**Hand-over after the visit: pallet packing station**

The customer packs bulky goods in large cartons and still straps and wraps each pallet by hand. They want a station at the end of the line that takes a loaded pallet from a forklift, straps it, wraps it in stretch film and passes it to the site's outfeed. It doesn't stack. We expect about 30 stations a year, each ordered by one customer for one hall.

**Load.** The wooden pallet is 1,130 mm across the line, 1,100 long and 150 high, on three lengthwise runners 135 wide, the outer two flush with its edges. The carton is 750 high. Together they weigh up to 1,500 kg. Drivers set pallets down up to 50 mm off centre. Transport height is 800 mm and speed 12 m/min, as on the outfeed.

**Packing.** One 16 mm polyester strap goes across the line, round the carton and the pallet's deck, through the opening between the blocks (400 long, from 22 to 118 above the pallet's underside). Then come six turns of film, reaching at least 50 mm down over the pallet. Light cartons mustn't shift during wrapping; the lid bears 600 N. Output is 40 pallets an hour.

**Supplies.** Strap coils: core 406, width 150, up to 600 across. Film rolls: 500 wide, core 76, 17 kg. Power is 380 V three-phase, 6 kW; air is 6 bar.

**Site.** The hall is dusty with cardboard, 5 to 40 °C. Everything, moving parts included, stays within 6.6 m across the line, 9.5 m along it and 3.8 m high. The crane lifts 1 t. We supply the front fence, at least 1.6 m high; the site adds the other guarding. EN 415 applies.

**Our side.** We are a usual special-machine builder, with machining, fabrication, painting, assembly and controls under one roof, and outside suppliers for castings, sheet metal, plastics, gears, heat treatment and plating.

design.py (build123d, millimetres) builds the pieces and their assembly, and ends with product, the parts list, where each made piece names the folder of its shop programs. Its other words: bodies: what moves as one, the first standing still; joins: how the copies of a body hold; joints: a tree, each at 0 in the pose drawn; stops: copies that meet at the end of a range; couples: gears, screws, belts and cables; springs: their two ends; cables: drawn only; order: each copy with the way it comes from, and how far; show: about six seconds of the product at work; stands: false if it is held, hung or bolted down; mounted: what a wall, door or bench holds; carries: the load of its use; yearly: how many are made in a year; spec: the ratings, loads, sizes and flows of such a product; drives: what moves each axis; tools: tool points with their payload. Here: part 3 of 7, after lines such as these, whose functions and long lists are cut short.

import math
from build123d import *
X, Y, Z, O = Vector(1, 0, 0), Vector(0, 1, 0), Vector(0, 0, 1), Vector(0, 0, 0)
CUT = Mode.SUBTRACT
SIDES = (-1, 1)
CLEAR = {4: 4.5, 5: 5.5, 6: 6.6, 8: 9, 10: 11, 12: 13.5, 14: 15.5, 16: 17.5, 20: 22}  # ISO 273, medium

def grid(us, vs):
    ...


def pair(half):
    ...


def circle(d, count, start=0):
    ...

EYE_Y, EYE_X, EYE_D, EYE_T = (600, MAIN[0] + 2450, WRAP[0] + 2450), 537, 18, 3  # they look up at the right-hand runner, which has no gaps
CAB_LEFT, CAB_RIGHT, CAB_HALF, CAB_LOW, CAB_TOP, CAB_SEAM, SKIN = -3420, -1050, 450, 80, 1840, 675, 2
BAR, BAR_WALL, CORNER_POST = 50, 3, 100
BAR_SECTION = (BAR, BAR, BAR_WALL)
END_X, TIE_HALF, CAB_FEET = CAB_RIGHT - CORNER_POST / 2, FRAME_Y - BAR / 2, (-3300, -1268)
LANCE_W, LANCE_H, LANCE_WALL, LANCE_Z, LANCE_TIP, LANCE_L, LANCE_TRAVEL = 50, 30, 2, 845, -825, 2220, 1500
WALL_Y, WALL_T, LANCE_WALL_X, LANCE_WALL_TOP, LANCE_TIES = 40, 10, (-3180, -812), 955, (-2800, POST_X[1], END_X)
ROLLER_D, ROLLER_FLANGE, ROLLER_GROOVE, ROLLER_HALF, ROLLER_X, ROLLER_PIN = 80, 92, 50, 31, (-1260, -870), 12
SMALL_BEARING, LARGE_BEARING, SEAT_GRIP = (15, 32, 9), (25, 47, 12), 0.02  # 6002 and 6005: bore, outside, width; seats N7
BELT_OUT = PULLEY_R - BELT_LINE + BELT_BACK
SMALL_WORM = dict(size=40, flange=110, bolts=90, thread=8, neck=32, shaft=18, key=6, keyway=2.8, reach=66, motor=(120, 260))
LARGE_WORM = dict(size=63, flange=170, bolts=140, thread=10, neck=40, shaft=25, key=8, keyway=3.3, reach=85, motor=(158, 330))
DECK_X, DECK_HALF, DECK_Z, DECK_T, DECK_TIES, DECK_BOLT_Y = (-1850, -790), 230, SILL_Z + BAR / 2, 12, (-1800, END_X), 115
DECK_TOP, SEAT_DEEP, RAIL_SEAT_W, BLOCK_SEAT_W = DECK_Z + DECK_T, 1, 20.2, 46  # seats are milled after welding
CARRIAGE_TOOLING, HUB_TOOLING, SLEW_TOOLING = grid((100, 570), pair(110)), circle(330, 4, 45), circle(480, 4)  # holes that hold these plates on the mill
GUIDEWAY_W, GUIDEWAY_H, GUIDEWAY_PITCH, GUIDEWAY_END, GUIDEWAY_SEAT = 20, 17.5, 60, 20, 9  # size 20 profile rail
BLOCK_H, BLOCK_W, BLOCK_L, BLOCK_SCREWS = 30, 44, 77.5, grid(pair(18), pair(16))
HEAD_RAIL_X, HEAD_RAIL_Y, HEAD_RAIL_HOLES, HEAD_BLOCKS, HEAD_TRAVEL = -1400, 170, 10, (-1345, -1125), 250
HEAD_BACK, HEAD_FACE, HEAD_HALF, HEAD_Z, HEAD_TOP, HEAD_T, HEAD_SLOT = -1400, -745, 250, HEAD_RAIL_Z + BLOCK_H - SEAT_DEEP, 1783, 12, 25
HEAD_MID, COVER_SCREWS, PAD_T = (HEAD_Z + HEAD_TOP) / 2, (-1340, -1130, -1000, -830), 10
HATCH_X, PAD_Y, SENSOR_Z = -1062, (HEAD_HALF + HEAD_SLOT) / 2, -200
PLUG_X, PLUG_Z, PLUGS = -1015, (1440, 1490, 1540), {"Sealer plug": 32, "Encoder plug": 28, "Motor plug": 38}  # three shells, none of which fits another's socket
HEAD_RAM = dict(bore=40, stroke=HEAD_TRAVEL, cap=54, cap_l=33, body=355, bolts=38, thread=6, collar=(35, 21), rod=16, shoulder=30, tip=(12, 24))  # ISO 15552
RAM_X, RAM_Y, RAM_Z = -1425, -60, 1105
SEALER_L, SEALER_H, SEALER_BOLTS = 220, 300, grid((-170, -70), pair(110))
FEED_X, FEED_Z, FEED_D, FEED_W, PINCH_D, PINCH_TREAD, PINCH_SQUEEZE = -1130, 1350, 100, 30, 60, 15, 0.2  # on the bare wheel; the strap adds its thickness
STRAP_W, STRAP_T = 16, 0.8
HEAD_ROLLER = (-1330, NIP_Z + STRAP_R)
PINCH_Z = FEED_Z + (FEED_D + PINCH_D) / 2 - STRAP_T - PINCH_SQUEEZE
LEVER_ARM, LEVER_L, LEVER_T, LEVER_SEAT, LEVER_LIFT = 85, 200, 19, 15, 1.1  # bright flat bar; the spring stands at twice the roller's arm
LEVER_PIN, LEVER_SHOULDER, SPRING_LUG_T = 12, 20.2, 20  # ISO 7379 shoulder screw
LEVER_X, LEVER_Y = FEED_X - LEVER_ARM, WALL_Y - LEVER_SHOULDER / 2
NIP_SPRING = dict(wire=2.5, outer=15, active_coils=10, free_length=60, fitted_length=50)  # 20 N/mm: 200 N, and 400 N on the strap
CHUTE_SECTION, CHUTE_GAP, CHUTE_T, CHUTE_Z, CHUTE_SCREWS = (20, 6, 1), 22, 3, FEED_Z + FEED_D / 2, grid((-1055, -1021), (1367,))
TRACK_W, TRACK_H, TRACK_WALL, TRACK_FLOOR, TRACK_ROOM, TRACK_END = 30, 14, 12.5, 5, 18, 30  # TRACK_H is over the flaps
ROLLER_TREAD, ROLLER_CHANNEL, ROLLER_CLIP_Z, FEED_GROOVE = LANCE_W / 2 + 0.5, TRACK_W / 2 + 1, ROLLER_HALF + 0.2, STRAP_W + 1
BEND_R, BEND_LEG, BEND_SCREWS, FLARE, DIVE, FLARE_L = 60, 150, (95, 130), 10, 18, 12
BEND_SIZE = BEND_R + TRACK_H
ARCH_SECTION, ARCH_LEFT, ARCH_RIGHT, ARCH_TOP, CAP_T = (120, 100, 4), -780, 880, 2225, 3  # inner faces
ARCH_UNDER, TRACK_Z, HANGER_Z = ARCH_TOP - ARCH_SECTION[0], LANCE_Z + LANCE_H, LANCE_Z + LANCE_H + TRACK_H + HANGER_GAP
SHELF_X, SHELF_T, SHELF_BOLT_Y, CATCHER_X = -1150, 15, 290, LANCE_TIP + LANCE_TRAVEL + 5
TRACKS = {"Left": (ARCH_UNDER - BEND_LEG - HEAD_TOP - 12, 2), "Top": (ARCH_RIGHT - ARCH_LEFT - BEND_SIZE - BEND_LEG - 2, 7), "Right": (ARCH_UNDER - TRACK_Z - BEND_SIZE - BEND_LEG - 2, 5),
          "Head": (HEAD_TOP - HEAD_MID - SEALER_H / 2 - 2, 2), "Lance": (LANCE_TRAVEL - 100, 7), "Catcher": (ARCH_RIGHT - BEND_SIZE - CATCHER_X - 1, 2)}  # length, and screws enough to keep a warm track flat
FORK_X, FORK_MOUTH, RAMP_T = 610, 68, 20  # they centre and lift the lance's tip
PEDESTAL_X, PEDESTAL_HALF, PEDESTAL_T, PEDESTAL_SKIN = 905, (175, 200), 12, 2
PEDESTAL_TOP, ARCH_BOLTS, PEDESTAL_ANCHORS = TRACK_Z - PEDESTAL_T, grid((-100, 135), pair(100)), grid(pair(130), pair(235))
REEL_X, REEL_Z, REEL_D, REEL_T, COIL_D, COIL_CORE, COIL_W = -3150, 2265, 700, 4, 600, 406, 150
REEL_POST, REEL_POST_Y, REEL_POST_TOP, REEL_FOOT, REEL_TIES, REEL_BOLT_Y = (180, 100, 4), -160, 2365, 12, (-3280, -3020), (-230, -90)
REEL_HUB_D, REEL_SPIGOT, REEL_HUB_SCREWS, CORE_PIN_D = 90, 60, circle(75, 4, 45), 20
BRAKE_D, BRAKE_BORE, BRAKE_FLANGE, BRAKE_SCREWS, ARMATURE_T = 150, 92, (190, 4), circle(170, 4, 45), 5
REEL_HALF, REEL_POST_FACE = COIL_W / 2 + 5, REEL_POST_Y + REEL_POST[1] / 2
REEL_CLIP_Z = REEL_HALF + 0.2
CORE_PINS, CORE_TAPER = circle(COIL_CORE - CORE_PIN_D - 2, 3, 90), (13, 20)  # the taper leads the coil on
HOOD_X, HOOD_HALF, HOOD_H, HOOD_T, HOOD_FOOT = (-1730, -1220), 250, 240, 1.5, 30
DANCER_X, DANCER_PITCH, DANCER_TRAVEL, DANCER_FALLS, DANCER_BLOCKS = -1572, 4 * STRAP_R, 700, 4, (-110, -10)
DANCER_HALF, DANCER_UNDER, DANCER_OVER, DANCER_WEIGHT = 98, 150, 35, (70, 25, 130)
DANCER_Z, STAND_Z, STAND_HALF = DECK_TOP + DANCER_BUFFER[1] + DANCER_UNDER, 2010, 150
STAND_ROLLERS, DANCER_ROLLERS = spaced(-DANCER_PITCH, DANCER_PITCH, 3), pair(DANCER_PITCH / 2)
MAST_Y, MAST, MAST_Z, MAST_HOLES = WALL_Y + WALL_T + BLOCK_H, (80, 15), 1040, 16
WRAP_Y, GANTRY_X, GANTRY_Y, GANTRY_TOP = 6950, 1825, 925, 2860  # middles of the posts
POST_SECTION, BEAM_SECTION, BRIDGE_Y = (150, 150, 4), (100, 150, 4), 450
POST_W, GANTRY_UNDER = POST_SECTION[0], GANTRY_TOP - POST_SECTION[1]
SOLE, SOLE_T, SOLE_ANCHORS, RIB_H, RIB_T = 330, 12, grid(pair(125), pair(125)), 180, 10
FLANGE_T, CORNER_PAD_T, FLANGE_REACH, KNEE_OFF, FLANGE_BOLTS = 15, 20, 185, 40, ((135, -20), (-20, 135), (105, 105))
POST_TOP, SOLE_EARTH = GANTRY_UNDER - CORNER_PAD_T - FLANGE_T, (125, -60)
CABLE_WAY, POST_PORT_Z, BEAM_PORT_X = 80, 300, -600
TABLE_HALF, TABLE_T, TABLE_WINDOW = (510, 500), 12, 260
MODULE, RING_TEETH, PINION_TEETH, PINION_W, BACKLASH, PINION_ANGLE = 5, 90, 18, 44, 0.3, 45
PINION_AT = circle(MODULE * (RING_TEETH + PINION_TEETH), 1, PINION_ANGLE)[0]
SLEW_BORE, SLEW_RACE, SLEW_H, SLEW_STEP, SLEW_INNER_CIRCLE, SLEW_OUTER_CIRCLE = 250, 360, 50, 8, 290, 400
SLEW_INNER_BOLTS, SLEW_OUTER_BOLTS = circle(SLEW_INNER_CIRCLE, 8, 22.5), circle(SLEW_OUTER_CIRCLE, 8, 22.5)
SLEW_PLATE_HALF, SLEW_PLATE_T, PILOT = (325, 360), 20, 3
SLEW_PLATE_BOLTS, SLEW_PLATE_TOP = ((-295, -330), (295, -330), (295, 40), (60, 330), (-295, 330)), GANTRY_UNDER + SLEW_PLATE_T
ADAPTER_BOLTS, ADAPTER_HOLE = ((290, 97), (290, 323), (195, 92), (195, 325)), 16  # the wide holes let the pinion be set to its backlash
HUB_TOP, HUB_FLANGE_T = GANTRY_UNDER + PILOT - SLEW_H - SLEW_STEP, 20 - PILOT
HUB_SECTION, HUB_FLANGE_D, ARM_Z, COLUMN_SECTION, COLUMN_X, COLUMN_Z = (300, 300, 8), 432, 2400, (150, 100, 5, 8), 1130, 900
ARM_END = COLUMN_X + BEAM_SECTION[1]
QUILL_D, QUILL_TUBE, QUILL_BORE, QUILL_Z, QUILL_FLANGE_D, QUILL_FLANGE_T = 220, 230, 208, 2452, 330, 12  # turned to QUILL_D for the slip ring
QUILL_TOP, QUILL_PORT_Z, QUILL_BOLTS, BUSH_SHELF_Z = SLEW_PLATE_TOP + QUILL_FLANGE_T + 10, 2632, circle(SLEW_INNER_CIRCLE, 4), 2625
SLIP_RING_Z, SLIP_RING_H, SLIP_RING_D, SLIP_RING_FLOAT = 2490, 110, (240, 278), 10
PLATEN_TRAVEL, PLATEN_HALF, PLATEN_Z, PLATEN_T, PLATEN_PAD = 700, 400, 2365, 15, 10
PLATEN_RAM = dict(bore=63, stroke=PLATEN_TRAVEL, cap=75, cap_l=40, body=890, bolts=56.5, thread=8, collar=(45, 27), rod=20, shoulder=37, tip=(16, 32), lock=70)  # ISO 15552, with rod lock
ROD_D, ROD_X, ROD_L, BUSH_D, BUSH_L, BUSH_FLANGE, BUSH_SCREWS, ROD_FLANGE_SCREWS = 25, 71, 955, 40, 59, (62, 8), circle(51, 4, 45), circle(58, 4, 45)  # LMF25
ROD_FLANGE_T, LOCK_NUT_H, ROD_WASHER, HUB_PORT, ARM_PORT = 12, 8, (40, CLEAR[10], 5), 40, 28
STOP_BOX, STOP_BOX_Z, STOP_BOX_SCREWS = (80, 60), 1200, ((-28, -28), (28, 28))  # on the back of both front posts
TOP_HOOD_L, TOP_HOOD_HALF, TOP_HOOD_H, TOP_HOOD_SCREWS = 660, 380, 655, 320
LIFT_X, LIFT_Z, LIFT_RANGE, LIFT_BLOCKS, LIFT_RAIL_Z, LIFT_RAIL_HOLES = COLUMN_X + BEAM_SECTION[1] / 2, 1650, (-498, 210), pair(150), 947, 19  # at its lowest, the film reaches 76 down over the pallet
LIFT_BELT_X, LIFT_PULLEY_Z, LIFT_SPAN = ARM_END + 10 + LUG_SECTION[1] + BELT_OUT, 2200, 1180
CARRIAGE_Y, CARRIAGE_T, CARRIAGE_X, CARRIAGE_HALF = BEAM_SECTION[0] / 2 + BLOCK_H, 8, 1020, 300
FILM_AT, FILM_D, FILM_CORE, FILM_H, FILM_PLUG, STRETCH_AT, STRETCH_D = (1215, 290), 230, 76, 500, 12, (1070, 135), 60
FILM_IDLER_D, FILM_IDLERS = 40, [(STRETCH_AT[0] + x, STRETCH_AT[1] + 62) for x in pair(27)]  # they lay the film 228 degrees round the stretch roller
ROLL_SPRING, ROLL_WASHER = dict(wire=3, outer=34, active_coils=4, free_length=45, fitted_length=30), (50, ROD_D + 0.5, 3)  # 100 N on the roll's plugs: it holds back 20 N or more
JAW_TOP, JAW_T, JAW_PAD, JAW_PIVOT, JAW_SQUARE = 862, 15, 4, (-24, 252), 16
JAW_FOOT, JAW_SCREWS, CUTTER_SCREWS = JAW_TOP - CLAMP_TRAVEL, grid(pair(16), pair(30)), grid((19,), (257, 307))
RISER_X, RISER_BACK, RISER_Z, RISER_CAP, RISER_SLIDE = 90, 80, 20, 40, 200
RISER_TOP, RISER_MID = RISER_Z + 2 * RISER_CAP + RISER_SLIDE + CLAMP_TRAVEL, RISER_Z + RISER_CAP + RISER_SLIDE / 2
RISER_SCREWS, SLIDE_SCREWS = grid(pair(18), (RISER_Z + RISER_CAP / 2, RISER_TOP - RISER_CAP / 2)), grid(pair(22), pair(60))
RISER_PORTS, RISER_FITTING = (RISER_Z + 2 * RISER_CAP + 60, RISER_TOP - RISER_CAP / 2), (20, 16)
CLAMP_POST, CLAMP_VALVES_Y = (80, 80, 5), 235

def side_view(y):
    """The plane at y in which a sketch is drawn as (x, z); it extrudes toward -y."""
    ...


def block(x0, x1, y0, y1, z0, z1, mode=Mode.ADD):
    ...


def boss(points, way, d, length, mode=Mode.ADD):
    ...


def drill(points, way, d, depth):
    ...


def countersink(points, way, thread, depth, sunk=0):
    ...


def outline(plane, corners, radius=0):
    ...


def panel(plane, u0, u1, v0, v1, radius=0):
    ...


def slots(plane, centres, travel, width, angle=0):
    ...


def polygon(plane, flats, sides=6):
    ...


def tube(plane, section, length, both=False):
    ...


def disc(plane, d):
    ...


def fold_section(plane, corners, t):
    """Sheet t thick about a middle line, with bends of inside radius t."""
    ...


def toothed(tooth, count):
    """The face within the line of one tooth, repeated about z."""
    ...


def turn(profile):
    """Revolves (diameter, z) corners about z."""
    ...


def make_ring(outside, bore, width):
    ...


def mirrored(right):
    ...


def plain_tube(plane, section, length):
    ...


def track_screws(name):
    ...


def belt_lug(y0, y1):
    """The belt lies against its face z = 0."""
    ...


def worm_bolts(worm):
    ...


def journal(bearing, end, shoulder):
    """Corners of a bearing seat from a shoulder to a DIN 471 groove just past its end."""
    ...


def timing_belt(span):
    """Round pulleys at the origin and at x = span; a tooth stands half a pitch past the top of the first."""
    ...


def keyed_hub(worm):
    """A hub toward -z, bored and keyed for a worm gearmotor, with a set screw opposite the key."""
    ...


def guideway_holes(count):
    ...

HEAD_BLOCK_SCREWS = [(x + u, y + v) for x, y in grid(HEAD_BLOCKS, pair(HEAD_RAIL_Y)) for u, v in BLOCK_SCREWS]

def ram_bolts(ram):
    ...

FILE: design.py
def make_cylinder_bracket():
    with BuildPart() as bracket:
        extrude(outline(Plane.YZ, [(-60, DECK_TOP - RAM_Z), (60, DECK_TOP - RAM_Z), (34, 34), (-34, 34)], 3), WALL_T)
        drill([O], X, HEAD_RAM["collar"][0] + 0.5, WALL_T)
        drill([(0, y, z) for y, z in ram_bolts(HEAD_RAM)], X, CLEAR[6], WALL_T)
    return bracket.part


def make_rod_lug():
    with BuildPart() as lug:
        extrude(outline(Plane.YZ, [(-40, HEAD_Z + HEAD_T - RAM_Z), (40, HEAD_Z + HEAD_T - RAM_Z), (20, 22), (-20, 22)], 3), HEAD_T)
        drill([O], X, CLEAR[12], HEAD_T)
    return lug.part


def make_bend_hanger():
    with BuildPart() as hanger:
        extrude(panel(Plane.YZ, *pair(30), 0, BEND_LEG, 3), -WALL_T)
        drill([(0, 0, z) for z in BEND_SCREWS], -X, 4, WALL_T)
    return hanger.part


def head_plate(blocks, seats=False):
    """From the middle of its back edge."""
    with BuildPart() as plate:
        half = HEAD_HALF - SKIN
        extrude(panel(Plane.XY, 0, ARCH_LEFT - WALL_T - HEAD_BACK, *pair(half), 5), HEAD_T)
        extrude(panel(Plane.XY, 320, 540, -200, -30, 25) if blocks else panel(Plane.XY, 50, 540, -200, -30, 25), HEAD_T, mode=CUT)
        for side in SIDES:
            drill([(x - HEAD_BACK, side * half, HEAD_T / 2) for x in COVER_SCREWS], -side * Y, 5, 14)
        if blocks:
            drill([(x - HEAD_BACK, y, 0) for x, y in HEAD_BLOCK_SCREWS], Z, CLEAR[5], HEAD_T)
            drill([(x, y, 0) for x, y in CARRIAGE_TOOLING], Z, CLEAR[8], HEAD_T)
        for y in pair(HEAD_RAIL_Y) if seats else ():
            block(0, ARCH_LEFT - HEAD_BACK, y - BLOCK_SEAT_W / 2, y + BLOCK_SEAT_W / 2, 0, SEAT_DEEP, CUT)
    return plate.part


def make_head_carriage(seats=True):
    return head_plate(True, seats)


def make_head_top():
    return head_plate(False)


def make_head_wall():
    """From its lower left corner."""
    with BuildPart() as wall:
        x0, z0, high = HEAD_BACK + 10, HEAD_Z + HEAD_T, HEAD_TOP - HEAD_Z - 2 * HEAD_T
        hole = lambda points, d: drill([(x - x0, 0, z - z0) for x, z in points], Y, d, WALL_T)
        extrude(panel(Plane.XZ, 0, ARCH_LEFT - WALL_T - x0, 0, high), -WALL_T)
        extrude(panel(Plane.XZ, 50, 330, high - 270, high - 60, 25), -WALL_T, mode=CUT)
        hole([(FEED_X, FEED_Z)], SMALL_WORM["shaft"] + 12)
        hole([HEAD_ROLLER], CLEAR[ROLLER_PIN])
        hole([(FEED_X + u, FEED_Z + v) for u, v in worm_bolts(SMALL_WORM)] + [(ARCH_LEFT + u, HEAD_MID + v) for u, v in SEALER_BOLTS], CLEAR[8])
        hole([(LEVER_X, PINCH_Z)], 10)
        hole(CHUTE_SCREWS, 5)
    return wall.part


def make_track_spine():
    with BuildPart() as spine:
        extrude(panel(Plane.YZ, *pair(WALL_Y + WALL_T), 0, TRACKS["Head"][0], 3), -WALL_T)
        drill([(0, 0, z) for z in track_screws("Head")], -X, 4, WALL_T)
    return spine.part


def make_sealing_head():
    """About the middle of its strap channel: tension winder, grippers, friction welder and knife in one case."""
    with BuildPart() as head:
        extrude(panel(Plane.XZ, -SEALER_L, TRACK_FLOOR, *pair(SEALER_H / 2), 6), WALL_Y, both=True)
        for side in SIDES:
            block(0, HEAD_FACE - ARCH_LEFT - SKIN - 1, side * TRACK_ROOM / 2, side * (HEAD_SLOT - 2), *pair(SEALER_H / 2 - 10))
        boss([(-130, -WALL_Y, 60)], -Y, 80, 130)
        boss([(-130, -WALL_Y, -70)], -Y, 100, 45)
        drill([(x, WALL_Y, z) for x, z in SEALER_BOLTS], -Y, 8, 16)
        block(-SEALER_L, TRACK_FLOOR, *pair(TRACK_ROOM / 2), FEED_Z + FEED_D / 2 - HEAD_MID - 2, FEED_Z + FEED_D / 2 - HEAD_MID + 2, CUT)
    return head.part


def make_feed_wheel():
    """The floor of its groove is knurled."""
    with BuildPart() as wheel:
        groove, half = FEED_GROOVE / 2, FEED_W / 2
        turn([(0, half), (FEED_D, half), (FEED_D, groove), (FEED_D - 2 * STRAP_T, groove), (FEED_D - 2 * STRAP_T, -groove), (FEED_D, -groove), (FEED_D, -half), (0, -half)])
        keyed_hub(SMALL_WORM)
    return wheel.part


def make_pinch_roller():
    with BuildPart() as roller:
        side = [(PINCH_D, PINCH_TREAD / 2), (PINCH_D - 12, PINCH_TREAD / 2), (PINCH_D - 12, FEED_W / 2), (37, FEED_W / 2)]
        turn(side + [(d, -z) for d, z in side[::-1]])
    return roller.part


def make_pinch_lever():
    """About its pivot. The screw that guides the spring lifts the roller when it is turned in."""
    with BuildPart() as lever:
        block(-LEVER_SEAT, LEVER_L, *pair(LEVER_T / 2), *pair(LEVER_SEAT))
        drill([(0, -LEVER_T / 2, 0)], Y, LEVER_PIN + 0.1, LEVER_T)
        drill([(LEVER_ARM, -LEVER_T / 2, 0)], Y, 12, LEVER_T)
        drill([(2 * LEVER_ARM, 0, LEVER_SEAT)], -Z, 8, 2 * LEVER_SEAT)
    return lever.part


def make_spring_lug():
    """About the foot of the nip's spring; its leg ends the lever's lift."""
    with BuildPart() as lug:
        high, end, stop = NIP_SPRING["fitted_length"], LEVER_L - 2 * LEVER_ARM + 7, LEVER_L * math.tan(math.radians(LEVER_LIFT))
        extrude(outline(Plane.XZ, [(-14, high), (end - 20, high), (end - 20, stop), (end, stop), (end, high + 12), (-14, high + 12)]), SPRING_LUG_T / 2, both=True)
        drill([(0, 0, high)], Z, 11, 12)
    return lug.part


def coil_spring(spring):
    return make_ring(spring["outer"], spring["outer"] - 2 * spring["wire"], spring["fitted_length"])


def make_nip_spring():
    return coil_spring(NIP_SPRING)


def make_shoulder_screw():
    with BuildPart() as screw:
        shoulder = -LEVER_SHOULDER
        turn([(0, 9), (18, 9), (18, 0), (LEVER_PIN, 0), (LEVER_PIN, shoulder), (10, shoulder), (10, shoulder - 16), (0, shoulder - 16)])
        extrude(polygon(Plane.XY.offset(9), 6), -5, mode=CUT)
    return screw.part


def make_strap_chute():
    """It shuts the strap in from the nip to the sealing head, so that it can't buckle."""
    return plain_tube(Plane.YZ, CHUTE_SECTION, ARCH_LEFT - SEALER_L - 0.5 - FEED_X - CHUTE_GAP)


def make_chute_bracket():
    """About the chute's underside, midway between its screws."""
    with BuildPart() as bracket:
        t, ((x0, z), (x1, _)) = CHUTE_T, CHUTE_SCREWS
        extrude(fold_section(Plane.YZ, [(-CHUTE_SECTION[0] / 2 - 3, -t / 2), (WALL_Y - t / 2, -t / 2), (WALL_Y - t / 2, -45)], t), 30, both=True)
        drill([(x, WALL_Y, z - CHUTE_Z + CHUTE_SECTION[1] / 2) for x in pair((x1 - x0) / 2)], -Y, CLEAR[5], t)
    return bracket.part


def head_cover(side):
    """About the middle of the head's face."""
    with BuildPart() as cover:
        t, half, back = SKIN, (HEAD_TOP - HEAD_Z) / 2, HATCH_X if side < 0 else HEAD_BACK
        extrude(fold_section(Plane.XY, [(back - HEAD_FACE, side * (HEAD_HALF - t / 2)), (-t / 2, side * (HEAD_HALF - t / 2)), (-t / 2, side * HEAD_SLOT)], t), half, both=True)
        drill([(x - HEAD_FACE, side * HEAD_HALF, z) for x, z in grid(COVER_SCREWS, pair(half - HEAD_T / 2)) if x > back], -side * Y, CLEAR[5], t)
        drill([(0, side * PAD_Y, SENSOR_Z)], -X, EYE_D + 0.5, t)
        if side < 0:
            drill([(PLUG_X - HEAD_FACE, -HEAD_HALF, z - HEAD_MID) for z in PLUG_Z], Y, 22.5, t)
            extrude(slots(side_view(t - HEAD_HALF), [(PLUG_X - HEAD_FACE, 1630 - HEAD_MID)], 90, 8, 90), t, mode=CUT)
    return cover.part


def make_head_hatch():
    """Behind the service door; it opens the nip for threading."""
    with BuildPart() as hatch:
        half = (HEAD_TOP - HEAD_Z) / 2
        extrude(panel(Plane.XZ, 0, HATCH_X - 1 - HEAD_BACK, *pair(half), 3), -SKIN)
        drill([(x - HEAD_BACK, 0, z) for x, z in grid(COVER_SCREWS, pair(half - HEAD_T / 2)) if x < HATCH_X], Y, CLEAR[5], SKIN)
    return hatch.part


def make_near_head_cover():
    return head_cover(-1)


def make_far_head_cover():
    return head_cover(1)


def make_contact_pad():
    with BuildPart() as pad:
        extrude(panel(Plane.YZ, *pair((HEAD_HALF - HEAD_SLOT) / 2 - 10), *pair((HEAD_TOP - HEAD_Z) / 2 - 10), 10), PAD_T)
        drill([(0, 0, SENSOR_Z)], X, 34, PAD_T)
    return pad.part


# ---------------------------------------------------------------- strapper: arch, pedestal and reel

LEFT_TRACK_Z, RIGHT_TRACK_Z, TOP_TRACK_X = ARCH_UNDER - BEND_LEG - 1, TRACK_Z + BEND_LEG + 1, ARCH_LEFT + BEND_SIZE + 1
SHELF_TOP = CAB_TOP + SHELF_T
LEFT_SCREWS = [ARCH_UNDER - z for z in BEND_SCREWS] + [LEFT_TRACK_Z - z for z in track_screws("Left")]
RIGHT_SCREWS = [TRACK_Z + z for z in BEND_SCREWS] + [RIGHT_TRACK_Z + z for z in track_screws("Right")]


def make_left_upright():
    with BuildPart() as upright:
        tube(Plane.XY, ARCH_SECTION, ARCH_TOP - CAP_T - SHELF_TOP)
        drill([(ARCH_SECTION[0] / 2, 0, z - SHELF_TOP) for z in LEFT_SCREWS], -X, 4, ARCH_SECTION[2])
    return upright.part


def make_right_upright():
    with BuildPart() as upright:
        tube(Plane.XY, ARCH_SECTION, ARCH_TOP - CAP_T - TRACK_Z)
        drill([(-ARCH_SECTION[0] / 2, 0, z - TRACK_Z) for z in RIGHT_SCREWS], X, 4, ARCH_SECTION[2])
    return upright.part


def make_arch_beam():
    with BuildPart() as beam:
        high, deep, wall = ARCH_SECTION
        tube(Plane.YZ, (deep, high, wall), ARCH_RIGHT - ARCH_LEFT)
        drill([(TOP_TRACK_X + x - ARCH_LEFT, 0, -high / 2) for x in track_screws("Top")] + [(ARCH_RIGHT - ARCH_LEFT - x, 0, -high / 2) for x in BEND_SCREWS], Z, 4, wall)
    return beam.part


def tube_cap(section, hole=0):
    with BuildPart() as cap:
        w, h, wall = section
        extrude(panel(Plane.XY, *pair(w / 2), *pair(h / 2), 2 * wall), CAP_T)
        if hole:
            drill([O], Z, hole, CAP_T)
    return cap.part


def make_arch_cap():
    return tube_cap(ARCH_SECTION)


def make_arch_shelf():
    with BuildPart() as shelf:
        far = [(SHELF_X - ARCH_LEFT, SHELF_BOLT_Y + 25), (CAB_RIGHT - ARCH_LEFT, SHELF_BOLT_Y + 25), (CAB_RIGHT + 60 - ARCH_LEFT, HEAD_HALF), (0, HEAD_HALF)]
        extrude(outline(Plane.XY, far + [(x, -y) for x, y in far[::-1]], 8), SHELF_T)
        drill([(END_X - ARCH_LEFT, y, 0) for y in pair(SHELF_BOLT_Y)], Z, CLEAR[10], SHELF_T)
    return shelf.part


def make_arch_foot():
    with BuildPart() as foot:
        tip, root, half = FORK_X - PEDESTAL_X, CATCHER_X - PEDESTAL_X, LANCE_W / 2 + 0.5
        far = [(root, half), (root - 20, half), (tip, FORK_MOUTH / 2), (tip, 55), (-130, 125), (160, 125)]
        extrude(outline(Plane.XY, far + [(x, -y) for x, y in far[::-1]], 3), PEDESTAL_T)
        drill([(x, y, 0) for x, y in ARCH_BOLTS], Z, CLEAR[12], PEDESTAL_T)
        drill([(CATCHER_X + x - PEDESTAL_X, 0, 0) for x in track_screws("Catcher")], Z, 4, PEDESTAL_T)
    return foot.part


def make_lance_ramp():
    """It hangs under the arch's foot; about the lance's underside at the fork's mouth."""
    with BuildPart() as ramp:
        stem, back, top = CATCHER_X + 5 - FORK_X, PEDESTAL_X - PEDESTAL_HALF[0] - 5 - FORK_X, PEDESTAL_TOP - LANCE_Z
        extrude(outline(Plane.XZ, [(0, -25), (back, -25), (back, top), (stem, top), (stem, -0.5), (45, -0.5), (0, -10)]), RAMP_T / 2, both=True)
    return ramp.part


def make_pedestal_top():
    with BuildPart() as top:
        extrude(panel(Plane.XY, *pair(PEDESTAL_HALF[0]), *pair(PEDESTAL_HALF[1]), 6), -PEDESTAL_T)
        drill([(x, y, 0) for x, y in ARCH_BOLTS], -Z, 12, PEDESTAL_T)
    return top.part


def make_pedestal_base():
    with BuildPart() as base:
        extrude(panel(Plane.XY, *pair(PEDESTAL_HALF[0] + 10), *pair(PEDESTAL_HALF[1] + 65), 15), PEDESTAL_T)
        drill([(x, y, 0) for x, y in PEDESTAL_ANCHORS], Z, CLEAR[12], PEDESTAL_T)
    return base.part


def make_pedestal_shell():
    with BuildPart() as shell:
        x, y = (half - PEDESTAL_SKIN / 2 for half in PEDESTAL_HALF)
        extrude(fold_section(Plane.XY, [(-x, 0), (-x, -y), (x, -y), (x, 0)], PEDESTAL_SKIN), PEDESTAL_TOP - 2 * PEDESTAL_T, dir=Z)
    return shell.part


def make_reel_post():
    with BuildPart() as post:
        low, half = CAB_TOP + REEL_FOOT, REEL_POST[1] / 2
        tube(Plane.XY, REEL_POST, REEL_POST_TOP - CAP_T - low)
        drill([(0, half, REEL_Z - low)], -Y, 25, REEL_POST[1])
        drill([(x, half, REEL_Z + z - low) for x, z in BRAKE_SCREWS], -Y, 6, REEL_POST[2])
    return post.part


def make_reel_post_cap():
    return tube_cap(REEL_POST)


def make_reel_foot():
    with BuildPart() as foot:
        extrude(panel(Plane.XY, *pair(155), *pair(95), 12), REEL_FOOT)
        drill([(x - REEL_X, y - REEL_POST_Y, 0) for x, y in grid(REEL_TIES, REEL_BOLT_Y)], Z, CLEAR[10], REEL_FOOT)
    return foot.part


def make_reel_spindle():
    with BuildPart() as spindle:
        front = REEL_POST_FACE - REEL_POST[1]
        turn(journal(LARGE_BEARING, REEL_CLIP_Z, -REEL_HALF) + [(31, -REEL_HALF), (31, REEL_POST_FACE), (24.8, REEL_POST_FACE), (24.8, front + 1), (22.8, front), (0, front)])
    return spindle.part


def make_reel_hub():
    with BuildPart() as hub:
        _, seat, wide = LARGE_BEARING
        side = [(REEL_HUB_D, COIL_W / 2), (REEL_SPIGOT - 0.3, COIL_W / 2), (REEL_SPIGOT - 0.3, REEL_HALF - 1), (REEL_SPIGOT - 2.3, REEL_HALF), (seat + 1, REEL_HALF), (seat - SEAT_GRIP, REEL_HALF - 0.5), (seat - SEAT_GRIP, REEL_HALF - wide), (seat - 7, REEL_HALF - wide)]
        turn(side + [(d, -z) for d, z in side[::-1]])
        drill([(x, y, -COIL_W / 2) for x, y in REEL_HUB_SCREWS], Z, 6, 16)
    return hub.part


def make_reel_flange():
    with BuildPart() as flange:
        extrude(disc(Plane.XY, REEL_D), REEL_T)
        drill([O], Z, REEL_SPIGOT, REEL_T)
        drill([(x, y, 0) for x, y in circle(250, 6)], Z, 90, REEL_T)
        drill([(x, y, 0) for x, y in REEL_HUB_SCREWS], Z, CLEAR[6], REEL_T)
        drill([(x, y, 0) for x, y in CORE_PINS], Z, CLEAR[8], REEL_T)
    return flange.part


def make_core_pin():
    with BuildPart() as pin:
        (tip, long), half = CORE_TAPER, COIL_W / 2
        turn([(0, half), (tip, half), (CORE_PIN_D, half - long), (CORE_PIN_D, -half), (0, -half)])
        for side in SIDES:
            drill([(0, 0, side * COIL_W / 2)], -side * Z, 8, 18)
    return pin.part


def make_pinion_washer():
    return make_ring(36, CLEAR[8], 3)


def make_star_knob():
    with BuildPart() as knob:
        turn([(0, 26), (40, 26), (40, 14), (18, 10), (18, 0), (8, 0), (8, -16), (0, -16)])
        drill([(x, y, 10) for x, y in circle(46, 6)], Z, 13, 16)
    return knob.part


def make_brake_field():
    """The fixed half of the reel's brake, on the post's face. It is shut without current; the controller eases it as the dancer rises."""
    with BuildPart() as field:
        (flange, t), high = BRAKE_FLANGE, -COIL_W / 2 - REEL_T - ARMATURE_T - REEL_POST_FACE
        turn([(40, 0), (flange, 0), (flange, t), (BRAKE_D, t), (BRAKE_D, high), (BRAKE_BORE, high), (BRAKE_BORE, t), (40, t)])
        drill([(x, y, 0) for x, y in BRAKE_SCREWS], Z, CLEAR[6], t)
    return field.part


def make_brake_armature():
    with BuildPart() as armature:
        turn([(REEL_SPIGOT, 0), (BRAKE_D, 0), (BRAKE_D, ARMATURE_T), (REEL_SPIGOT, ARMATURE_T)])
        drill([(x, y, 0) for x, y in REEL_HUB_SCREWS], Z, CLEAR[6], ARMATURE_T)
    return armature.part


def make_roller_stand():
    """About its middle roller. It bridges the dancer, and ends its rise; the lowest hole lets the rail's top screw through."""
    with BuildPart() as stand:
        foot, under = CAB_TOP - STAND_Z, DANCER_Z + DANCER_TRAVEL + DANCER_OVER - STAND_Z
        extrude(outline(Plane.XZ, mirrored([(DANCER_HALF + 12, under), (DANCER_HALF + 12, foot), (STAND_HALF, foot), (STAND_HALF, 0), (STAND_HALF - 25, 25)]), 3), -WALL_T)
        drill([(x, 0, 0) for x in STAND_ROLLERS] + [(0, 0, MAST_Z + guideway_holes(MAST_HOLES)[-1] - STAND_Z)], Y, CLEAR[ROLLER_PIN], WALL_T)
    return stand.part


def make_mast_rail():
    return plain_tube(Plane.YZ, BAR_SECTION, DECK_TIES[1] - DECK_TIES[0] - BAR)


def make_dancer_mast():
    with BuildPart() as mast:
        holes = guideway_holes(MAST_HOLES)
        block(*pair(MAST[0] / 2), 0, MAST[1], 0, holes[-1] + GUIDEWAY_END)
        drill([(0, 0, z) for z in holes], Y, 5, MAST[1])
    return mast.part


DANCER_SCREWS = [(v, z + u) for z in DANCER_BLOCKS for u, v in BLOCK_SCREWS]


def make_dancer_plate():
    """Midway between its two rollers."""
    with BuildPart() as plate:
        extrude(panel(Plane.XZ, *pair(DANCER_HALF), -DANCER_UNDER, DANCER_OVER, 6), -WALL_T)
        drill([(x, 0, 0) for x in DANCER_ROLLERS], Y, CLEAR[ROLLER_PIN], WALL_T)
        drill([(x, 0, z) for x, z in DANCER_SCREWS], Y, CLEAR[5], WALL_T)
    return plate.part


def make_dancer_weight():
    with BuildPart() as weight:
        wide, deep, high = DANCER_WEIGHT
        block(*pair(wide / 2), 0, deep, 0, high)
    return weight.part


# ---------------------------------------------------------------- wrapping gantry


def gantry_post(wired, stop_face=None):
    with BuildPart() as post:
        tube(Plane.XY, POST_SECTION, POST_TOP - SOLE_T)
        if wired:
            drill([(POST_W / 2, 0, POST_PORT_Z - SOLE_T)], -X, CABLE_WAY, POST_SECTION[2])
        if stop_face:
            drill([stop_face * POST_W / 2 + stop_face.cross(Z) * u + Z * (STOP_BOX_Z - v - SOLE_T) for u, v in STOP_BOX_SCREWS], -stop_face, 5, POST_SECTION[2])
    return post.part


def make_gantry_post():
    return gantry_post(False)


def make_cable_post():
    return gantry_post(True, Y)


def make_stop_post():
    return gantry_post(False, X)


def make_stop_box():
    with BuildPart() as box:
        half, deep = STOP_BOX[0] / 2, STOP_BOX[1]
        extrude(panel(Plane.XY, *pair(half), *pair(half), 6), deep)
        drill([(0, 0, deep)], -Z, 22, 46)
        drill([(x, y, 0) for x, y in STOP_BOX_SCREWS], Z, CLEAR[5], 6)
        drill([(x, y, 6) for x, y in STOP_BOX_SCREWS], Z, 12, deep)
    return box.part


def make_sole_plate():
    with BuildPart() as sole:
        extrude(panel(Plane.XY, *pair(SOLE / 2), *pair(SOLE / 2), 15), SOLE_T)
        drill([(x, y, 0) for x, y in SOLE_ANCHORS], Z, CLEAR[12], SOLE_T)
        drill([O], Z, 30, SOLE_T)
    return sole.part

def make_post_rib():
    with BuildPart() as rib:
        out = (SOLE - POST_W) / 2 - 10
        extrude(outline(Plane.XZ, [(0, 12), (12, 0), (out, 0), (out, 25), (20, RIB_H), (0, RIB_H)]), RIB_T / 2, both=True)
    return rib.part


def corner_flange(hole, t):
    """About a post's axis; it reaches under both beams, toward +x and +y."""
    with BuildPart() as flange:
        half = POST_W / 2
        extrude(outline(Plane.XY, [(-half, -half), (FLANGE_REACH, -half), (FLANGE_REACH, half), (half, FLANGE_REACH), (-half, FLANGE_REACH)], 8), -t)
        drill([(x, y, 0) for x, y in FLANGE_BOLTS], -Z, hole, t)
        drill([O], -Z, CABLE_WAY, t)
    return flange.part


def make_post_flange():
    return corner_flange(CLEAR[16], FLANGE_T)


def make_corner_pad():
    return corner_flange(16, CORNER_PAD_T)


def gantry_beam(wired):
    with BuildPart() as beam:
        half, wall = POST_W / 2, POST_SECTION[2]
        tube(Plane.YZ, POST_SECTION, GANTRY_X + half - CAP_T, both=True)
        drill([(x, 0, -half) for x in pair(GANTRY_X)], Z, CABLE_WAY, wall)
        if wired:
            drill([(BEAM_PORT_X, half, 0)], -Y, CABLE_WAY, wall)
    return beam.part


def make_front_gantry_beam():
    return gantry_beam(True)


def make_rear_gantry_beam():
    return gantry_beam(False)


def make_gantry_beam_cap():
    return tube_cap(POST_SECTION)


def make_side_beam():
    return plain_tube(Plane.XZ, POST_SECTION, 2 * GANTRY_Y - POST_W)


def make_bridge_beam():
    return plain_tube(Plane.YZ, BEAM_SECTION, 2 * GANTRY_X - POST_W)


def make_drive_table():
    with BuildPart() as table:
        extrude(panel(Plane.XY, *pair(TABLE_HALF[0]), *pair(TABLE_HALF[1]), 20), TABLE_T)
        extrude(panel(Plane.XY, *pair(TABLE_WINDOW), *pair(TABLE_WINDOW), 20), TABLE_T, mode=CUT)
        drill([(x, y, 0) for x, y in SLEW_PLATE_BOLTS], Z, 12, TABLE_T)
        drill([(x, y, 0) for x, y in grid(pair(TOP_HOOD_L / 2 + HOOD_FOOT / 2 + 2), pair(TOP_HOOD_SCREWS))], Z, 5, TABLE_T)
    return table.part


def make_slew_plate(seat=True):
    with BuildPart() as plate:
        extrude(panel(Plane.XY, *pair(SLEW_PLATE_HALF[0]), *pair(SLEW_PLATE_HALF[1]), 20), SLEW_PLATE_T)
        extrude(panel(Plane.XY, *pair(200), -2 * TABLE_WINDOW, -TABLE_WINDOW - 15, 30), SLEW_PLATE_T, mode=CUT)
        extrude(panel(Plane.XY, -2 * TABLE_WINDOW, -TABLE_WINDOW - 10, *pair(240), 30), SLEW_PLATE_T, mode=CUT)
        drill([O], Z, QUILL_TUBE + 6, SLEW_PLATE_T)
        drill([(*PINION_AT, 0)], Z, MODULE * (PINION_TEETH + 2) + 8, SLEW_PLATE_T)
        drill([(x, y, 0) for x, y in SLEW_INNER_BOLTS], Z, CLEAR[10], SLEW_PLATE_T)
        drill([(x, y, 0) for x, y in SLEW_PLATE_BOLTS], Z, CLEAR[12], SLEW_PLATE_T)
        drill([(x, y, 0) for x, y in QUILL_BOLTS], Z, 10, SLEW_PLATE_T)
        drill([(x, y, 0) for x, y in ADAPTER_BOLTS], Z, 12, SLEW_PLATE_T)
        drill([(x, y, 0) for x, y in SLEW_TOOLING], Z, CLEAR[8], SLEW_PLATE_T)
        if seat:
            drill([O], Z, SLEW_RACE + 0.1, PILOT)
    return plate.part


def make_motor_adapter():
    """About the arm's axis. It lifts out upward with gearmotor and pinion, while the arm stays in place."""
    with BuildPart() as adapter:
        extrude(outline(Plane.XY, [(170, 72), (312, 72), (312, 345), (150, 345), (100, 280), (100, 145)], 8), FLANGE_T)
        drill([(*PINION_AT, 0)], Z, LARGE_WORM["shaft"] + 15, FLANGE_T)
        drill([(x, y, 0) for x, y in ADAPTER_BOLTS], Z, ADAPTER_HOLE, FLANGE_T)
        countersink([(x, y, 0) for x, y in SLEW_MOTOR_BOLTS], Z, 10, FLANGE_T)
    return adapter.part


SLEW_MOTOR_BOLTS = [(PINION_AT[0] + u, PINION_AT[1] + v) for u, v in worm_bolts(LARGE_WORM)]


def gear_outline(teeth):
    """Involute teeth of 20 degrees; a tooth points along +x."""
    pitch = MODULE * teeth / 2
    base, root, tip = pitch * math.cos(math.radians(20)), pitch - 1.25 * MODULE, pitch + MODULE
    involute = lambda r: math.tan(a := math.acos(min(base / r, 1))) - a
    half = lambda r: math.degrees((math.pi * MODULE - BACKLASH) / (4 * pitch) + involute(pitch) - involute(r))
    point = lambda r, side, turned=0: Vector(r, 0).rotate(Axis.Z, turned + side * half(r))
    start = max(base, root)
    with BuildLine(mode=Mode.PRIVATE) as tooth:
        for side in SIDES:
            ThreePointArc(point(start, side), point((start + 2 * tip) / 3 if start == root else pitch, side), point(tip, side))
            if start > root:
                Line(point(root, side), point(start, side))
        RadiusArc(point(tip, -1), point(tip, 1), -tip)
        RadiusArc(point(root, 1), point(root, -1, 360 / teeth), -root)
    return toothed(tooth, teeth)


def make_slewing_inner_ring():
    with BuildPart() as ring:
        turn([(SLEW_BORE, 0), (SLEW_RACE, 0), (SLEW_RACE, -20), (SLEW_RACE + 16, -20), (SLEW_RACE + 16, -38), (SLEW_RACE, -38), (SLEW_RACE, -SLEW_H), (SLEW_BORE, -SLEW_H)])
        drill([(x, y, 0) for x, y in SLEW_INNER_BOLTS], -Z, 10, 25)
    return ring.part


def make_slewing_gear_ring():
    """A tooth gap faces the pinion."""
    with BuildPart() as ring:
        rim, low = SLEW_OUTER_CIRCLE + 20, SLEW_H + SLEW_STEP - 38.05
        turn([(SLEW_RACE + 0.1, 0), (rim, 0), (rim, SLEW_H - 2), (SLEW_RACE + 0.1, SLEW_H - 2), (SLEW_RACE + 0.1, low + 18.1), (SLEW_RACE + 16.1, low + 18.1), (SLEW_RACE + 16.1, low), (SLEW_RACE + 0.1, low)])
        drill([(x, y, 0) for x, y in SLEW_OUTER_BOLTS], Z, 10, 25)
        extrude(Face(gear_outline(RING_TEETH).rotate(Axis.Z, PINION_ANGLE + 180 / RING_TEETH).outer_wire(), [Wire.make_circle(rim / 2 - 1)]), SLEW_H - 2, dir=Z)
    return ring.part


def make_pinion():
    with BuildPart() as pinion:
        teeth = gear_outline(PINION_TEETH)
        roots = [corner for corner in teeth.vertices() if Vector(corner).length < MODULE * (PINION_TEETH / 2 - 1.2)]
        extrude(teeth.fillet_2d(0.5 * MODULE, roots), PINION_W, dir=Z)
        drill([O], Z, LARGE_WORM["shaft"], PINION_W)
        extrude(panel(Plane.XY, 0, LARGE_WORM["shaft"] / 2 + LARGE_WORM["keyway"], *pair(LARGE_WORM["key"] / 2), 0.5), PINION_W, mode=CUT)
    return pinion.part


def quill_section():
    seat, top = SLIP_RING_Z + SLIP_RING_H - QUILL_Z, QUILL_TOP - QUILL_Z
    return [(QUILL_BORE, 0), (QUILL_D - 2, 0), (QUILL_D, 4), (QUILL_D, seat), (QUILL_TUBE, seat), (QUILL_TUBE, top), (QUILL_BORE, top)]


def make_quill():
    """The slip ring goes on over the lead-in, up to the shoulder."""
    with BuildPart() as quill:
        turn(quill_section())
        drill([(0, QUILL_TUBE / 2, QUILL_PORT_Z - QUILL_Z)], -Y, 24, 20)
    return quill.part


def make_quill_flange():
    with BuildPart() as flange:
        extrude(disc(Plane.XY, QUILL_FLANGE_D), QUILL_FLANGE_T)
        drill([O], Z, QUILL_TUBE + 0.2, QUILL_FLANGE_T)
        drill([(x, y, 0) for x, y in SLEW_INNER_BOLTS], Z, 22, QUILL_FLANGE_T)
        drill([(x, y, 0) for x, y in QUILL_BOLTS], Z, CLEAR[10], QUILL_FLANGE_T)
    return flange.part


def make_bushing_shelf():
    """Inside the quill, it carries a guide rod's second bushing."""
    with BuildPart() as shelf:
        extrude(disc(Plane.XY, QUILL_BORE - 0.2), -WALL_T)
        block(-QUILL_D, PLATEN_RAM["cap"] / 2 + 4, *pair(QUILL_D), -WALL_T, 0, CUT)
        drill([(ROD_X, 0, 0)], -Z, BUSH_D + 0.3, WALL_T)
        drill([(ROD_X + u, v, 0) for u, v in BUSH_SCREWS], -Z, 5, WALL_T)
    return shelf.part


def make_quill_floor():
    """With its seam it stays inside the slip ring's seat."""
    with BuildPart() as floor:
        extrude(disc(Plane.XY, QUILL_BORE + 5), -FLANGE_T)
        drill([O], -Z, PLATEN_RAM["collar"][0] + 0.5, FLANGE_T)
        drill([(x, y, 0) for x, y in ram_bolts(PLATEN_RAM)], -Z, CLEAR[8], FLANGE_T)
        drill([(x, 0, 0) for x in pair(ROD_X)], -Z, BUSH_D + 0.3, FLANGE_T)
        drill([(x + u, v, 0) for x in pair(ROD_X) for u, v in BUSH_SCREWS], -Z, 5, FLANGE_T)
    return floor.part


def make_ball_bushing():
    with BuildPart() as bush:
        flange, t = BUSH_FLANGE
        turn([(ROD_D + 0.04, -t), (flange, -t), (flange, 0), (BUSH_D, 0), (BUSH_D, BUSH_L - t), (ROD_D + 0.04, BUSH_L - t)])
        drill([(x, y, 0) for x, y in BUSH_SCREWS], -Z, CLEAR[5], t)
    return bush.part


def tapped_rod(length, both=False):
    with BuildPart() as rod:
        boss([O], Z, ROD_D, length)
        drill([O], Z, 10, 27)
        if both:
            drill([(0, 0, length)], -Z, 10, 27)
    return rod.part


def make_guide_rod():
    return tapped_rod(ROD_L, both=True)


def make_film_spindle():
    return tapped_rod(FILM_H + 2 * FILM_PLUG + ROLL_SPRING["fitted_length"] + 40)


def make_rod_flange():
    with BuildPart() as flange:
        high = QUILL_Z - PLATEN_RAM["shoulder"] - LOCK_NUT_H - PLATEN_Z - PLATEN_T
        turn([(16, 0), (76, 0), (76, ROD_FLANGE_T), (32, ROD_FLANGE_T), (32, high), (16, high)])
        drill([(x, y, 0) for x, y in ROD_FLANGE_SCREWS], Z, 6, ROD_FLANGE_T)
    return flange.part


def make_platen():
    with BuildPart() as platen:
        extrude(panel(Plane.XY, *pair(PLATEN_HALF), *pair(PLATEN_HALF), 60), PLATEN_T)
        drill([(x, y, 0) for x, y in circle(620, 4, 45)], Z, 180, PLATEN_T)
        drill([(x, 0, 0) for x in pair(ROD_X)], Z, CLEAR[10], PLATEN_T)
        drill([(x, y, 0) for x, y in ROD_FLANGE_SCREWS], Z, CLEAR[6], PLATEN_T)
    return platen.part


def make_platen_pad():
    with BuildPart() as pad:
        extrude(panel(Plane.XY, *pair(PLATEN_HALF - 5), *pair(PLATEN_HALF - 5), 55), -PLATEN_PAD)
        extrude(panel(Plane.XY, *pair(PLATEN_HALF - 80), *pair(PLATEN_HALF - 80), 20), -PLATEN_PAD, mode=CUT)
    return pad.part


def make_slip_ring_stator():
    with BuildPart() as stator:
        inner = SLIP_RING_D[0]
        turn([(QUILL_D + 0.2, 0), (inner + 8, 0), (inner + 8, 20), (inner, 20), (inner, SLIP_RING_H - 5), (SLIP_RING_D[1] - 4, SLIP_RING_H - 5), (SLIP_RING_D[1] - 4, SLIP_RING_H), (QUILL_D + 0.2, SLIP_RING_H)])
        for side in SIDES:
            drill([(0, side * (inner / 2 + 4), 10)], -side * Y, 8, 15)
    return stator.part


def make_slip_ring_rotor():
    """A screw in the hub's wall drives it by an upright slot, and puts no load on its bearings."""
    with BuildPart() as rotor:
        inner, outer = SLIP_RING_D
        turn([(inner + 0.1, 20.05), (outer, 20.05), (outer, SLIP_RING_H - 5.05), (inner + 0.1, SLIP_RING_H - 5.05)])
        extrude(slots(side_view(outer / 2), [(0, SLIP_RING_H / 2)], SLIP_RING_FLOAT, 8.4, 90), 12, mode=CUT)
    return rotor.part


def make_hub():
    with BuildPart() as hub:
        half = HUB_SECTION[0] / 2
        tube(Plane.XY, HUB_SECTION, HUB_TOP - HUB_FLANGE_T - ARM_Z)
        drill([(0, half, SLIP_RING_Z + SLIP_RING_H / 2 - ARM_Z)], -Y, 8, HUB_SECTION[2])
        drill([(-half, 0, BEAM_SECTION[1] / 2)], X, HUB_PORT, 2 * half)
    return hub.part


def make_hub_flange(seat=True):
    """Seat and spigot are milled once it is welded to the hub."""
    with BuildPart() as flange:
        boss([(0, 0, -HUB_FLANGE_T)], Z, HUB_FLANGE_D, HUB_FLANGE_T + (0 if seat else PILOT))
        boss([O], Z, SLEW_RACE, PILOT)
        drill([(0, 0, PILOT)], -Z, SLIP_RING_D[1] + 4, HUB_FLANGE_T + PILOT)
        drill([(x, y, PILOT) for x, y in SLEW_OUTER_BOLTS], -Z, CLEAR[10], HUB_FLANGE_T + PILOT)
        drill([(x, y, PILOT) for x, y in HUB_TOOLING], -Z, CLEAR[8], HUB_FLANGE_T + PILOT)
    return flange.part


def make_arm():
    return plain_tube(Plane.YZ, BEAM_SECTION, ARM_END - CAP_T - HUB_SECTION[0] / 2)


def make_arm_cap():
    return tube_cap(BEAM_SECTION, ARM_PORT)


def column(rail):
    with BuildPart() as post:
        _, wide, wall, _ = COLUMN_SECTION
        tube(Plane.XY, COLUMN_SECTION, ARM_Z - COLUMN_Z)
        if rail:
            drill([(0, wide / 2, LIFT_RAIL_Z + z - COLUMN_Z) for z in guideway_holes(LIFT_RAIL_HOLES)], -Y, 5, wall)
    return post.part


def make_lift_column():
    return column(True)


def make_balance_column():
    return column(False)


def lift_plate(motor):
    """About its pulley's axis; the edge toward -x is welded to the column."""
    with BuildPart() as plate:
        root = ARM_END - LIFT_BELT_X
        extrude(outline(Plane.XZ, [(root, -90), (30, -60), (60, -30), (60, 30), (30, 60), (root, 90)]), WALL_T)
        if motor:
            drill([O], -Y, SMALL_WORM["shaft"] + 12, WALL_T)
            drill([(u, 0, v) for u, v in worm_bolts(SMALL_WORM)], -Y, CLEAR[8], WALL_T)
        else:
            extrude(slots(Plane.XZ, [(0, 0)], 16, CLEAR[12], 90), WALL_T, mode=CUT)
    return plate.part


def make_lift_motor_plate():
    return lift_plate(True)


def make_lift_idler_plate():
    return lift_plate(False)


def make_lift_belt():
    return timing_belt(LIFT_SPAN)


def make_lift_lug():
    return belt_lug(-LANCE_W / 2, CARRIAGE_Y)


LIFT_BLOCK_SCREWS = [(v, z + u) for z in LIFT_BLOCKS for u, v in BLOCK_SCREWS]


def make_film_carriage():
    """About the middle between its two blocks."""
    with BuildPart() as plate:
        left, ear = CARRIAGE_X - LIFT_X, LIFT_BELT_X - BELT_OUT + 8 - LIFT_X
        upper = [(left, CARRIAGE_HALF), (70, CARRIAGE_HALF), (70, 110), (ear, 60)]
        extrude(outline(Plane.XZ, upper + [(x, -z) for x, z in upper[::-1]], 10), -CARRIAGE_T)
        drill([(x, 0, z) for x, z in LIFT_BLOCK_SCREWS], Y, CLEAR[5], CARRIAGE_T)
    return plate.part


def make_film_shelf():
    """About the film roll's axis."""
    with BuildPart() as shelf:
        x0, y0 = FILM_AT
        back = CARRIAGE_Y + CARRIAGE_T - y0
        extrude(outline(Plane.XY, [(CARRIAGE_X - x0, back), (LIFT_X + 70 - x0, back), (60, 60), (-60, 60), (CARRIAGE_X - x0, -65)], 3), WALL_T)
        drill([(x - x0, y - y0, 0) for x, y in (FILM_AT, STRETCH_AT, *FILM_IDLERS)], Z, CLEAR[10], WALL_T)
    return shelf.part


def make_core_plug():
    with BuildPart() as plug:
        turn([(ROD_D + 0.3, 0), (95, 0), (95, FILM_PLUG), (FILM_CORE, FILM_PLUG), (FILM_CORE, 42), (FILM_CORE - 8, 50), (ROD_D + 0.3, 50)])
    return plug.part


def make_roll_collar():
    with BuildPart() as collar:
        turn([(ROD_D, 0), (50, 0), (50, 16), (ROD_D, 16)])
        drill([(25, 0, 8)], -X, 8, 14)
    return collar.part


def make_stretch_axle():
    with BuildPart() as axle:
        turn([(0, 0), (40, 0), (40, 10), (20, 10), (20, FILM_H + 30), (30, FILM_H + 30), (30, FILM_H + 35), (0, FILM_H + 35)])
        drill([O], Z, 10, 24)
    return axle.part


def make_roll_spring():
    return coil_spring(ROLL_SPRING)


def make_clamp_foot():
    """About the clamp post's axis."""
    with BuildPart() as foot:
        valves = CLAMP_VALVES_Y - RISER_BACK - CLAMP_POST[1] / 2
        extrude(panel(Plane.XY, *pair(110), -95, valves + 55, 10), SOLE_T)
        drill([(x, y, 0) for x, y in grid(pair(88), (-73, valves + 33))], Z, CLEAR[12], SOLE_T)
        drill([(x, valves, 0) for x in pair(50)], Z, 5, SOLE_T)
    return foot.part


def make_clamp_post():
    with BuildPart() as post:
        tube(Plane.XY, CLAMP_POST, RISER_TOP - SOLE_T)
        drill([(x, -CLAMP_POST[1] / 2, z - SOLE_T) for x, z in RISER_SCREWS], Y, 6, CLAMP_POST[2])
    return post.part


def riser_guide(z, play=0):
    return outline(Plane.XY.offset(z), mirrored([(8 + play, 31), (8 + play, 27 + play), (14 + play, 27 + play), (14 + play, 20 - play)]))


def make_riser_body():
    """A rodless cylinder, upright, with its guide toward -y; its end caps stop the slide. The fittings at its ports set the speed, and shut the air in when the supply is let out."""
    with BuildPart() as body:
        block(*pair(30), 30.1, RISER_BACK, RISER_Z, RISER_TOP)
        extrude(riser_guide(RISER_Z), RISER_TOP - RISER_Z)
        for z in (RISER_Z, RISER_TOP - RISER_CAP):
            block(*pair(30), WALL_T + 2, RISER_BACK, z, z + RISER_CAP)
        boss([(30, RISER_BACK - 20, z) for z in RISER_PORTS], X, *RISER_FITTING)
        drill([(x, 0, z) for x, z in RISER_SCREWS], Y, 12, RISER_BACK - 28)
        drill([(x, 0, z) for x, z in RISER_SCREWS], Y, CLEAR[6], RISER_BACK)
    return body.part


def make_riser_slide():
    with BuildPart() as slider:
        block(*pair(30), WALL_T, 30, *pair(RISER_SLIDE / 2))
        extrude(riser_guide(0, 0.05), RISER_SLIDE, both=True, mode=CUT)
        drill([(x, WALL_T, z) for x, z in SLIDE_SCREWS], Y, 6, 12)
    return slider.part


def make_clamp_plate():
    with BuildPart() as plate:
        x, z = JAW_PIVOT
        extrude(outline(Plane.XZ, [(RISER_X - 35, RISER_MID - 80), (RISER_X + 35, RISER_MID - 80), (RISER_X + 35, RISER_MID + 100), (40, JAW_FOOT), (x - 40, JAW_FOOT), (x - 40, z - 50), (RISER_X - 35, RISER_MID + 30)], 6), -WALL_T)
        drill([(RISER_X + u, 0, RISER_MID + v) for u, v in SLIDE_SCREWS], Y, CLEAR[6], WALL_T)
        drill([(x, 0, z)], Y, 26, WALL_T)
        countersink([(x + u, 0, z + v) for u, v in JAW_SCREWS], Y, 8, WALL_T)
    return plate.part


def make_fixed_jaw():
    with BuildPart() as jaw:
        extrude(outline(Plane.XZ, [(JAW_PAD, JAW_FOOT - 115), (34, JAW_FOOT - 115), (34, JAW_FOOT), (18, JAW_TOP), (JAW_PAD, JAW_TOP)], 3), JAW_T)
        drill([(x, 0, z) for x, z in CUTTER_SCREWS], -Y, 6, JAW_T)
    return jaw.part


def make_jaw_pad():
    with BuildPart() as pad:
        extrude(panel(Plane.YZ, -JAW_T, 0, JAW_FOOT, JAW_TOP - 5), JAW_PAD)
    return pad.part


def make_moving_jaw():
    """About its pivot. Open, it makes a V that gathers the web as the clamp rises."""
    with BuildPart() as jaw:
        face, top = -JAW_PIVOT[0], JAW_TOP - JAW_PIVOT[1]
        extrude(outline(Plane.XZ, [(-face, -face), (face - 6, -face), (face, 0), (face, top), (face - 14, top), (-8, 2 * face), (-face, face)], 5), JAW_T)
        extrude(panel(Plane.XZ, *pair(JAW_SQUARE / 2 + 0.1), *pair(JAW_SQUARE / 2 + 0.1)), JAW_T, mode=CUT)
    return jaw.part
